**Kick-off: clamp for round exhaust flanges**

Our exhaust customers join turbocharger, catalyst and filter with pairs of round flanges that have sloping backs. They need a V-band clamp that pulls a pair together and can be undone for service. We plan 200,000 a year.

**Fits to (fixed by the vehicle)**
- Flange pair 96 mm across, each back sloping 20°. The rims together are 9.2 mm wide, and some pairs are up to 0.5 mm narrower.
- Pipes behind the flanges are up to 80 mm outside diameter.
- The assembly line's drivers use 5 mm hex bits and are set to 6 Nm.

**Targets**
- At least 10 kN of axial force on the flanges.
- Fitted size within 120 × 130 mm across the pipe and 24 mm along it.
- Mass 260 g at most.
- The clamp has to pass over a flange, along the pipe, before the pair is brought together. The fitter turns the pipes to their angle before tightening.
- Only one side of the joint can be reached. Fitting should take 45 seconds at most.
- When the clamp is open, no more than one piece may come loose, because dropped parts are lost in the engine bay.
- It must survive five removals and refits.

**Environment**
- Up to 600 °C at the flanges, road salt, and engine vibration for the life of the car. It must not work loose.

**Cost**
- EUR 2.40 delivered, including everything needed to fit it. Tooling should be shared between pieces where possible.

Processes and suppliers are open. Please come back with a layout, the load cases and a check against each line above.

**Design reasoning**

**What 6 Nm has to do**

1. **Load case.** With a friction factor of 0.2, an M6 screw at 6 Nm pulls 6 / (0.2 × 0.006) = 5 kN. If none of it is lost round the ring, this presses inward with 2π × 5 = 31 kN. Half goes to each flange. With 20° backs and an 11° friction angle, that gives 15.7 / tan 31° = 26 kN axially. Friction round the ring will take a good part, so I expect about 15 kN, still to be tested. M6 should therefore be enough. A freshly coated screw may pull 6.7 kN, which is the second case.

**Getting a stiff groove over a 96 mm flange**

2. **Thin strap outside, stiff arcs inside.** A one-piece rolled V-band has fewer pieces. But each side must swing out about 12° to pass the flange. An 8 mm deep section, bent 12° over 63 mm, strains by about 4 × 0.209 / 63 = 1.3 % and stays bent. A 1.2 mm strap strains by 0.6 × 0.209 / 63 = 0.2 %, about 385 MPa, and springs back. The 63 mm is the free strap between the welds on either side of a small gap, so those welds sit 28 mm back from the gap.

3. **Three arcs of 108°.** Two arcs covering the same rim would be 162° each, and such an arc must shift 14.6 mm sideways to free the flange. A 108° arc needs 7.1 mm. Three equal arcs also come from one press tool, which the cost aim favours. Two small gaps, 7.3 mm along the strap, act as hinges. The wide gap is at the screw.

4. **One screw.** Two half-rings with a screw on each side would open easily, but the second screw is out of reach and adds cost.

**The groove**

5. **Flank fit.** The groove opens at 40° from an 8 mm base. A 9.2 mm pair wedges with its rims (9.2 − 8) / (2 tan 20°) = 1.6 mm off the base. A pair 0.5 mm narrower sits 1.0 mm off, still above the R1 corner. The nominal pair bears on about 2.5 mm of straight flank. The lips stay at about 43 mm radius, clear of an 80 mm pipe.

6. **Segment section.** It is a hat of 2 mm stainless 304, 8 mm high and 19.5 mm over the lips. The outward lips stiffen the walls against spreading. The three weigh about 114 g; 3 mm sheet would add about 50 g and break the 260 g limit.

**Closing the ring without bending the screw**

7. **Swivelling cross pins.** The jaws turn about 1° each before they grip. In rigid lugs, that would bend the screw with 193,000 × 2.5 × 0.035 / 39 = 430 MPa, on top of 5000 / 20.1 = 250 MPa of pull. A4-80 yields at 600. So the screw runs through two round trunnions that turn in loops of the strap. A T-bolt and nut would not suit the 5 mm bits.

8. **Position.** The trunnions are 43.8 mm apart and 56.6 mm below the ring's centre. The slack screw then passes 2 mm below the segments. Placing them further out would only take up more room.

9. **Strap.** Half-hard 301 strip, 20 × 1.2 mm, proof stress 760 MPa. The ring carries 5000 / 24 = 208 MPa, which already reaches the yield of annealed 304. Each end curls round a trunnion and returns to the ring's outside, where four spot welds hold it. Windows of 6.8 × 8.5 mm pass the screw and leave it room to swivel. The left leg's window is 10.6 × 12.4 mm and passes the 10 mm head. Beside it remain 2 × 4.7 × 1.2 = 11.3 mm². Even the whole pull there gives a mean 443 MPa.

10. **Trunnions.** Both start as one blank, 12.5 mm cold-drawn 304 bar, proof stress 380 MPa. At its hole the plain one sees 2500 × 3.2 / 39.6 = 202 MPa. The threaded one has 10.5 mm of thread and sees about 175 MPa.

11. **Nothing else drops.** Both edges of each loop are pinched in over the trunnion's end chamfers, so the trunnions stay when the screw is out.

**Making 200,000 a year**

- **Strap:** slit coil of its own width is pierced, cut off, curled and rolled in a strip former. This asks for one thickness and round-ended windows. The tails are then spot welded and the head's window is opened out in a drill jig.
- **Segments, 600,000:** blanks from slit coil, pressed to the curved hat, restruck for the tight radii and trimmed. The open walls release from the punch, and the flat base takes the electrode.
- **Trunnions:** parted from bar on an automatic lathe, then cross drilled; one is spot faced, the other tapped right through.
- **Bought:** socket screw M6 × 55, A4-80, threaded to the head, knurled, with an anti-galling coat. When slack, its tip stands 1.7 mm past the threaded trunnion, so the full thread is engaged from there on.

**Assembly**

1. Form the strap and weld both tails.
2. Set three segments in a fixture that gives the gaps; weld each twice.
3. Slide in the trunnions, the plain one with its spot face outward.
4. Pinch the loop edges; check that both trunnions turn.
5. Run in the screw until its tip shows.
6. Torque test samples on master flanges, then pack.

**Check against the brief**

| Target | Verdict |
|---|---|
| Flange pair, down to 0.5 mm narrower; 80 mm pipe | Met; 0.7 mm narrower still wedges |
| 5 mm bit, 6 Nm | Met |
| 10 kN axial | To be tested; about 15 kN expected |
| 120 × 130 × 24 mm | Met: 107 × 117 × 20 |
| 260 g | Met: 230 g |
| Passes over the flanges | Met on paper at 12° a jaw, with little to spare: the crown must shift 7.1 mm and the jaw tips allow about 8; try on real pipes |
| Pipes free to turn before tightening | Met; groove and flanges are round |
| One side, 45 s | Screw reached from one side; time to be tested |
| One loose piece at most | Met: the screw |
| Five refits | To be tested; the coat and the springy strap serve it |
| 600 °C, salt | Open: the plain trunnion may yield hot (see below); heat and salt to be tested |
| Does not work loose | To be tested; lead angle 3.4° against about 10° of friction holds it at rest only. If vibration turns it, it needs a heat-proof lock, which isn't in the model yet |
| EUR 2.40 | Not costed; one segment tool, one trunnion blank and a standard-size screw serve it |

**Trade-offs and open points**

- At 500 °C I expect about two thirds of the cold proof stress. That covers 5 kN in the strap, screw and trunnions. At 6.7 kN the plain trunnion sees about 270 MPa against 253, so its skin may yield. That stays open: it needs a stronger bar or a thicker pin, and the torque should be checked after the first heat cycle. At 600 °C the margins are unproven, and the strap may lose some of its temper. Hot strength and creep must be worked out before release, and another grade chosen if they fall short.
- Segment walls spread first at their ends, where the section is open. Their bending stress isn't worked out yet and must be, for both screw pulls; if it is too high, they need harder strip or a stiffer section. The load test must look there.
- The leg pulls slightly off the line of the tail's first weld row, so the knee may bed in at first tightening. The second row backs the first. Cracks would start at spot welds. Their life under engine vibration isn't shown: the load on each weld has to be calculated, then a hot shake test run.
- Run shut without flanges, the segments meet after about 22 turns and the strap takes a slight set at the small gaps.
- With the jaws spread by 12°, the ring's mouth is only about 50 mm wide, so the clamp cannot go round an 80 mm pipe from the side. It must be on one pipe before the flanges meet, and comes right off only when they are parted.

design.py (build123d, millimetres) builds the pieces and their assembly, and ends with product, the parts list, where each made piece names the folder of its shop programs. Its other words: bodies: what moves as one, the first standing still; joins: how the copies of a body hold; joints: a tree, each at 0 in the pose drawn; stops: copies that meet at the end of a range; loops: pins that close a linkage; order: each copy with the way it comes from, and how far; show: about six seconds of the product at work; stands: false if it is held, hung or bolted down; set: formed after fitting; comes_out: pulls right out; part_of: the larger machine; limbs: a latch, tab or flap that bends as part of its piece; yearly: how many are made in a year; spec: the ratings, loads, sizes and flows of such a product.

FILE: design.py
"""V-band exhaust clamp: a looped strap, three V segments, two trunnions and one screw."""
from math import cos, radians, sin, tan

from build123d import *


# Strap: 6 Nm pull the screw with 5 kN, which is 210 MPa in the ring and 280 beside the head's window.
STRAP_STOCK = "slit coil 301 half-hard, ASTM A666, Rp0.2 760 MPa min, dressed edges"
RING_R = 51.5  # inside of the strap, over each segment
STRAP_T = 1.2
STRAP_W = 20
GAP_FLAT = 1.3  # the strap is straight in the middle of each small gap
RING_END = 26.5  # degrees from the opening, where the strap leaves the segment
RUN = 5.8  # straight from there to the loop
LOOP_R = 6.4  # inside of a loop
LEG_LEAN = 7  # of the leg that runs back from the loop, off upright
KNEE_R = 7  # reverse bend from leg to tail
LAP_AT = 38.5  # degrees from the opening, where the tail meets the ring
LAP_TURN = 8  # it follows the ring so far, under two rows of welds
TAIL_TIP = 5  # and ends straight
LAP_GAP = 0.02  # between tail and ring
# The screw passes both walls of each loop in oblong windows, so that the trunnions can swivel
WINDOW_W = 6.8
WINDOW_L = 8.5
HEAD_WINDOW_W = 10.6  # the left leg's passes the head
HEAD_WINDOW_L = 12.4
HEAD_WINDOW_UP = 0.3  # its middle, above the screw's axis
PINCH_AT = 35  # degrees above the screw's axis
PINCH_R = 3
PINCH_DEPTH = 1.4
PINCH_W = 1.6  # in from each edge, at 45 degrees like the trunnion's chamfer

# Segments: the groove takes a pair of 40 degree V-band flanges, 96 across, whose tips are together 9.2 wide.
# The ring grips them about 3 turns from slack, with their rims 1.6 off the groove's base; the straight
# flank runs 1 deeper, so a pair that is 0.7 thinner still wedges
SEGMENT_ARC = 108
SEGMENT_GAP = 6.7
SEGMENT_H = 8
SEGMENT_T = 2
SEGMENT_W = 19.5  # over the lips
GROOVE_ANGLE = 40
GROOVE_BASE = 8
SEGMENT_BEND_R = 1  # restruck in soft strip, which the pressing hardens; leaves 3.6 of flank

# Trunnions: 5 kN bend the plain one with 200 MPa at its hole
PIN_STOCK = "cold-drawn bar 304, EN 10088-3 2H, Rp0.2 380 MPa min"
PIN_D = 12.5
PIN_L = 19.4  # short enough to bear on its loop and miss the pinches
PIN_CHAMFER = 1.3
PIP_D = 1.5  # on the parted end
PIP_H = 0.1
CLEARANCE_D = 6.4  # ISO 273 fine for M6
FILLET_ROOM_D = 7  # countersink for the fillet under the head
SEAT_D = 11  # spot face for an ISO 4762 M6 head
SEAT = 3.3  # its floor, from the pin's axis
LEAD_IN_D = 8  # countersink at both mouths of the thread, wide enough to run all round them

# Screw: the head of ISO 4762, knurled, on a shank that is threaded all the way
SCREW_D = 6
SCREW_L = 55
PITCH = 1
HEAD_D = 10
HEAD_H = 6
SCREW_CHAMFER = 0.5
SOCKET_AF = 5
SOCKET_DEPTH = 3.3
KNURLS = 48
KNURL_DEPTH = 0.12
KNURL_START = 1  # plain band next to the bearing face

# The ring is a fixed crown and two jaws; places count from the crown's centre
SEGMENT_STEP = SEGMENT_ARC + SEGMENT_GAP
CROWN_TURN = SEGMENT_STEP / 2
JAW_TURN = 180 - CROWN_TURN - RING_END
LOOP_TURN = 270 - RING_END - LEG_LEAN
KNEE_TURN = 90 - LEG_LEAN - LAP_AT
LOOP_REACH = RING_R + STRAP_T + LOOP_R
LAP_R = RING_R + STRAP_T + LAP_GAP
KNEE_SHIFT = LOOP_R + STRAP_T + KNEE_R  # from the loop's centre to the knee's, across the leg
FROM_LAP = Vector(-RUN, 0, -LOOP_REACH).rotate(Axis.Y, LAP_AT - RING_END)  # the loop's centre, with the lap's start on -z
LEG = (KNEE_SHIFT * cos(radians(KNEE_TURN)) - FROM_LAP.Z - LAP_R - STRAP_T - KNEE_R) / sin(radians(KNEE_TURN))
LAND = -FROM_LAP.X - KNEE_SHIFT * sin(radians(KNEE_TURN)) - LEG * cos(radians(KNEE_TURN))  # straight from knee to lap
JAW_CENTRE = Vector(GAP_FLAT, 0, 0).rotate(Axis.Y, CROWN_TURN)
FLEX = Vector(GAP_FLAT / 2, 0, RING_R + STRAP_T / 2).rotate(Axis.Y, CROWN_TURN)  # where the strap bends in use
LOOP = JAW_CENTRE + Vector(-RUN, 0, -LOOP_REACH).rotate(Axis.Y, -RING_END)
PIN_Z = LOOP_R + STRAP_T
CENTRE_Z = PIN_Z - LOOP.Z


def make_strap_blank():
    """The strap as formed, about the crown's centre, before the loops are pinched."""
    with BuildPart() as strap:
        with BuildSketch(Plane.XZ):
            with BuildLine():
                tips = []
                for out in (0, STRAP_T):  # the two faces of the strip
                    crown = JernArc((0, RING_R + out), (1, 0), RING_R + out, -CROWN_TURN)
                    gap = PolarLine(crown @ 1, GAP_FLAT, direction=crown % 1)
                    jaw = JernArc(gap @ 1, gap % 1, RING_R + out, -JAW_TURN)
                    run = PolarLine(jaw @ 1, RUN, direction=jaw % 1)
                    loop = JernArc(run @ 1, run % 1, LOOP_R + STRAP_T - out, LOOP_TURN)
                    leg = PolarLine(loop @ 1, LEG, direction=loop % 1)
                    knee = JernArc(leg @ 1, leg % 1, KNEE_R + out, -KNEE_TURN)
                    land = PolarLine(knee @ 1, LAND, direction=knee % 1)
                    lap = JernArc(land @ 1, land % 1, LAP_R + STRAP_T - out, LAP_TURN)
                    tips.append(PolarLine(lap @ 1, TAIL_TIP, direction=lap % 1) @ 1)
                Line(*tips)
                mirror(about=Plane.YZ)
            make_face()
        extrude(amount=STRAP_W / 2, both=True)
        with BuildSketch(Plane.YZ):
            with Locations((0, LOOP.Z)):
                SlotOverall(WINDOW_L, WINDOW_W, rotation=90)
        extrude(amount=RING_R, both=True, mode=Mode.SUBTRACT)
        with BuildSketch(Plane.YZ.offset(-LOOP.X)):
            with Locations((0, LOOP.Z + HEAD_WINDOW_UP)):
                SlotOverall(HEAD_WINDOW_L, HEAD_WINDOW_W, rotation=90)
        extrude(amount=-2 * LOOP_R, mode=Mode.SUBTRACT)
    return strap.part


def make_strap():
    """Both edges of each loop are pinched in over the trunnion's chamfers."""
    edge = Plane((LOOP.X, -STRAP_W / 2, LOOP.Z), (1, 0, 0), (0, -1, 0))
    punch = PolarLocations(LOOP_R + STRAP_T + PINCH_R - PINCH_DEPTH, 1, 180 - PINCH_AT).locations[0]
    inward = (Align.CENTER, Align.CENTER, Align.MAX)
    with BuildPart(edge) as dent:
        with Locations(punch):
            Cone(PINCH_R - PINCH_W, PINCH_R, PINCH_W, align=inward)
    with BuildPart(edge) as bulge:
        with Locations(punch):
            Cone(PINCH_R + STRAP_T - PINCH_W, PINCH_R + STRAP_T, PINCH_W, align=inward)
        Cylinder(LOOP_R + STRAP_T / 2, 2 * PINCH_W, mode=Mode.INTERSECT)
    with BuildPart() as strap:
        add(make_strap_blank())
        for shape, mode in ((bulge.part, Mode.ADD), (dent.part, Mode.SUBTRACT)):
            pair = [shape, shape.mirror(Plane.XZ)]
            add(pair + [one.mirror(Plane.YZ) for one in pair], mode=mode)
    return strap.part


def hat_line(depth, width):
    """A line along the hat section, depth below its outer face: across the ring, and down from its axis."""
    base = GROOVE_BASE / 2 + (SEGMENT_T - depth) * tan(radians(45 - GROOVE_ANGLE / 4))
    wall = SEGMENT_H - SEGMENT_T
    mouth = base + wall * tan(radians(GROOVE_ANGLE / 2))
    half = [(base, depth - RING_R), (mouth, depth + wall - RING_R), (width / 2, depth + wall - RING_R)]
    at_base, at_lip = SEGMENT_BEND_R + SEGMENT_T - depth, SEGMENT_BEND_R + depth
    return FilletPolyline([(-y, z) for y, z in reversed(half)] + half, radius=[at_lip, at_base, at_base, at_lip])


def make_segment():
    """A hat section on an arc about the ring's axis (y), with its middle on -z."""
    with BuildPart() as segment:
        with BuildSketch(Plane.YZ.rotated((0, -SEGMENT_ARC / 2, 0))):
            with BuildLine():
                outer, inner = hat_line(0, SEGMENT_W), hat_line(SEGMENT_T, SEGMENT_W)
                Line(outer @ 0, inner @ 0)
                Line(outer @ 1, inner @ 1)
            make_face()
        revolve(axis=Axis.Y, revolution_arc=SEGMENT_ARC)
    return segment.part


def make_pin():
    """The blank of both trunnions, along z."""
    with BuildPart() as pin:
        Cylinder(PIN_D / 2, PIN_L)
        chamfer(pin.edges().filter_by(GeomType.CIRCLE), PIN_CHAMFER)
        with BuildSketch(Plane.XY.offset(-PIN_L / 2)):
            Circle(PIP_D / 2)
        extrude(amount=-PIP_H)
    return pin.part


def make_plain_trunnion():
    with BuildPart() as trunnion:
        add(make_pin())
        with Locations(Plane.YZ.offset(PIN_D / 2)):
            CounterBoreHole(CLEARANCE_D / 2, SEAT_D / 2, PIN_D / 2 - SEAT)
        with Locations(Plane.YZ.offset(SEAT)):
            CounterSinkHole(CLEARANCE_D / 2, FILLET_ROOM_D / 2, counter_sink_angle=90)
    return trunnion.part


def make_threaded_trunnion():
    with BuildPart() as trunnion:
        add(make_pin())
        with Locations(Plane.YZ.offset(PIN_D / 2), Plane.ZY.offset(PIN_D / 2)):
            CounterSinkHole(SCREW_D / 2, LEAD_IN_D / 2, counter_sink_angle=90)  # tapped ISO M6 x 1
    return trunnion.part


def make_screw():
    with BuildPart() as screw:
        with BuildSketch():
            Circle(HEAD_D / 2)
        extrude(amount=HEAD_H)
        with BuildSketch():
            Circle(SCREW_D / 2)
        extrude(amount=-SCREW_L)
        rims = screw.edges().filter_by(GeomType.CIRCLE).sort_by(Axis.Z)
        chamfer([rims[0], rims[-1]], SCREW_CHAMFER)
        with BuildSketch(Plane.XY.offset(HEAD_H)):
            RegularPolygon(SOCKET_AF / 2, 6, major_radius=False)
        extrude(amount=-SOCKET_DEPTH, mode=Mode.SUBTRACT)
        with BuildSketch(Plane.XY.offset(KNURL_START)):
            with PolarLocations(HEAD_D / 2 + KNURL_DEPTH, KNURLS):
                RegularPolygon(2 * KNURL_DEPTH, 4)
        extrude(amount=HEAD_H, mode=Mode.SUBTRACT)
    return screw.part


if __name__ == "__main__":
    segment = make_segment()
    assembly = Compound(children=[
        Location((0, 0, CENTRE_Z)) * make_strap(),  # Strap-1
        Location((0, 0, CENTRE_Z), (0, 180, 0)) * segment,  # Segment-1
        Location((-JAW_CENTRE.X, 0, CENTRE_Z + JAW_CENTRE.Z), (0, 180 - SEGMENT_STEP, 0)) * segment,  # Segment-2
        Location((JAW_CENTRE.X, 0, CENTRE_Z + JAW_CENTRE.Z), (0, 180 + SEGMENT_STEP, 0)) * segment,  # Segment-3
        Location((-LOOP.X, 0, PIN_Z), (90, 0, 180)) * make_plain_trunnion(),  # Plain trunnion-1
        Location((LOOP.X, 0, PIN_Z), (-90, 0, 0)) * make_threaded_trunnion(),  # Threaded trunnion-1
        Location((-LOOP.X - SEAT, 0, PIN_Z), (0, -90, 0)) * make_screw(),  # Screw-1
    ])

TRAVEL = 22  # of the screw from slack, until the lower segments meet, with no flanges in the ring
SHUT = 360 * TRAVEL / PITCH  # degrees of the screw
OFF = -360 * (SCREW_L - SEAT - 2 * LOOP.X + PIN_D / 2) / PITCH  # it leaves its thread
JAW_RANGE = [-12, 8]  # with the screw out, the jaws are spread to pass over a flange
SWIVEL_RANGE = [-6, 8]
JAW_BOX = CENTRE_Z + STRAP_T
STAINLESS = {"material": "stainless steel 304", "finish": "stainless steel"}

product = {
    "name": "V-band exhaust clamp",
    "yearly": 200000,
    "part_of": "vehicle exhaust",
    "stands": False,  # it hangs on the pipe flanges
    "pieces": {
        "Strap": {"folder": "strap", "material": "stainless spring steel 301", "stock": STRAP_STOCK,
                  "finish": "stainless steel", "set": True},
        "Segment": {"folder": "segment", **STAINLESS},
        "Plain trunnion": {"folder": "plain_trunnion", **STAINLESS, "stock": PIN_STOCK},
        "Threaded trunnion": {"folder": "threaded_trunnion", **STAINLESS, "stock": PIN_STOCK},
        "Screw": {"bought": "socket cap screw M6 x 55, fully threaded, knurled head, A4-80, anti-galling coat",
                  "material": "stainless steel 316", "finish": "stainless steel",
                  "threads": [{"male": True, "d": SCREW_D, "pitch": PITCH, "from": [0, 0, -2 * PITCH], "to": [0, 0, -SCREW_L]}]},
    },
    "bodies": {
        "ring": ["Strap-1", "Segment-1", "Segment-2", "Segment-3"],
        "plain pin": ["Plain trunnion-1"],
        "screw": ["Screw-1"],
        "threaded pin": ["Threaded trunnion-1"],
    },
    # Two spot welds a segment, clear of the tails and 28 from the small gaps, so that the strap can straighten there
    # Four more, with nuggets of 4.5, hold each tail on the ring: two rows 7 apart and 12 across, the first right at the knee.
    "joins": [[f"Segment-{n}", "Strap-1", "weld"] for n in (1, 2, 3)],
    "limbs": [
        {"name": "left jaw", "of": "Strap-1", "box": [[-JAW_BOX, -STRAP_W, -JAW_BOX], [0, STRAP_W, FLEX.Z]],
         "at": [-FLEX.X, 0, CENTRE_Z + FLEX.Z], "axis": [0, -1, 0], "range": JAW_RANGE, "with": ["Segment-2"]},
        {"name": "right jaw", "of": "Strap-1", "box": [[0, -STRAP_W, -JAW_BOX], [JAW_BOX, STRAP_W, FLEX.Z]],
         "at": [FLEX.X, 0, CENTRE_Z + FLEX.Z], "axis": [0, 1, 0], "range": JAW_RANGE, "with": ["Segment-3"]},
    ],
    "joints": [
        # With the screw out, both trunnions turn all round; this is the swivel with the screw in
        {"name": "swivel", "type": "hinge", "on": "left jaw", "moves": "plain pin",
         "at": [-LOOP.X, 0, PIN_Z], "axis": [0, 1, 0], "range": SWIVEL_RANGE},
        {"name": "tighten", "type": "hinge", "on": "plain pin", "moves": "screw",
         "at": [-LOOP.X, 0, PIN_Z], "axis": [1, 0, 0], "range": [OFF, SHUT]},
        {"name": "thread", "type": "screw", "on": "screw", "moves": "threaded pin",
         "at": [LOOP.X, 0, PIN_Z], "axis": [-1, 0, 0], "pitch": PITCH, "range": [OFF, SHUT], "comes_out": True},
    ],
    # The threaded trunnion swivels in the two strips beside its window
    "loops": [{"between": ["threaded pin", "right jaw"], "at": [LOOP.X, side * (WINDOW_W + STRAP_W) / 4, PIN_Z], "axis": [0, 1, 0]}
              for side in (-1, 1)],
    # On flanges the torque ends the travel and the gaps stay open; only the empty ring runs to this stop
    "stops": [{"joint": "thread", "at": SHUT, "between": ["Segment-2", "Segment-3"]}],
    "order": [
        {"group": "band", "steps": [
            {"put": ["Strap-1"]},
            {"put": ["Segment-1", "Segment-2", "Segment-3"], "from": [0, -1, 0], "travel": 25},
        ]},
        {"put": ["Plain trunnion-1", "Threaded trunnion-1"]},
        {"put": ["@band"], "from": [0, -1, 0], "travel": 25},
        {"put": ["Screw-1"], "from": [-1, 0, 0], "travel": 65},
    ],
    "spec": {
        "size": [107, 20, 117],
        "grams": 230,
        # A jaw's swing, from the screw off its thread to 18 turns past slack
        "work": [{"drive": "tighten", "by": "hand", "out": "right jaw", "travel": 11}],
        "loads": [{"joint": "tighten", "newton_metres": 6}],
    },
    "show": [
        {"move": {"tighten": -6 * 360}, "seconds": 1},
        {"move": {"tighten": 18 * 360}, "seconds": 3},
        {"move": {"tighten": 0}, "seconds": 2},
    ],
}
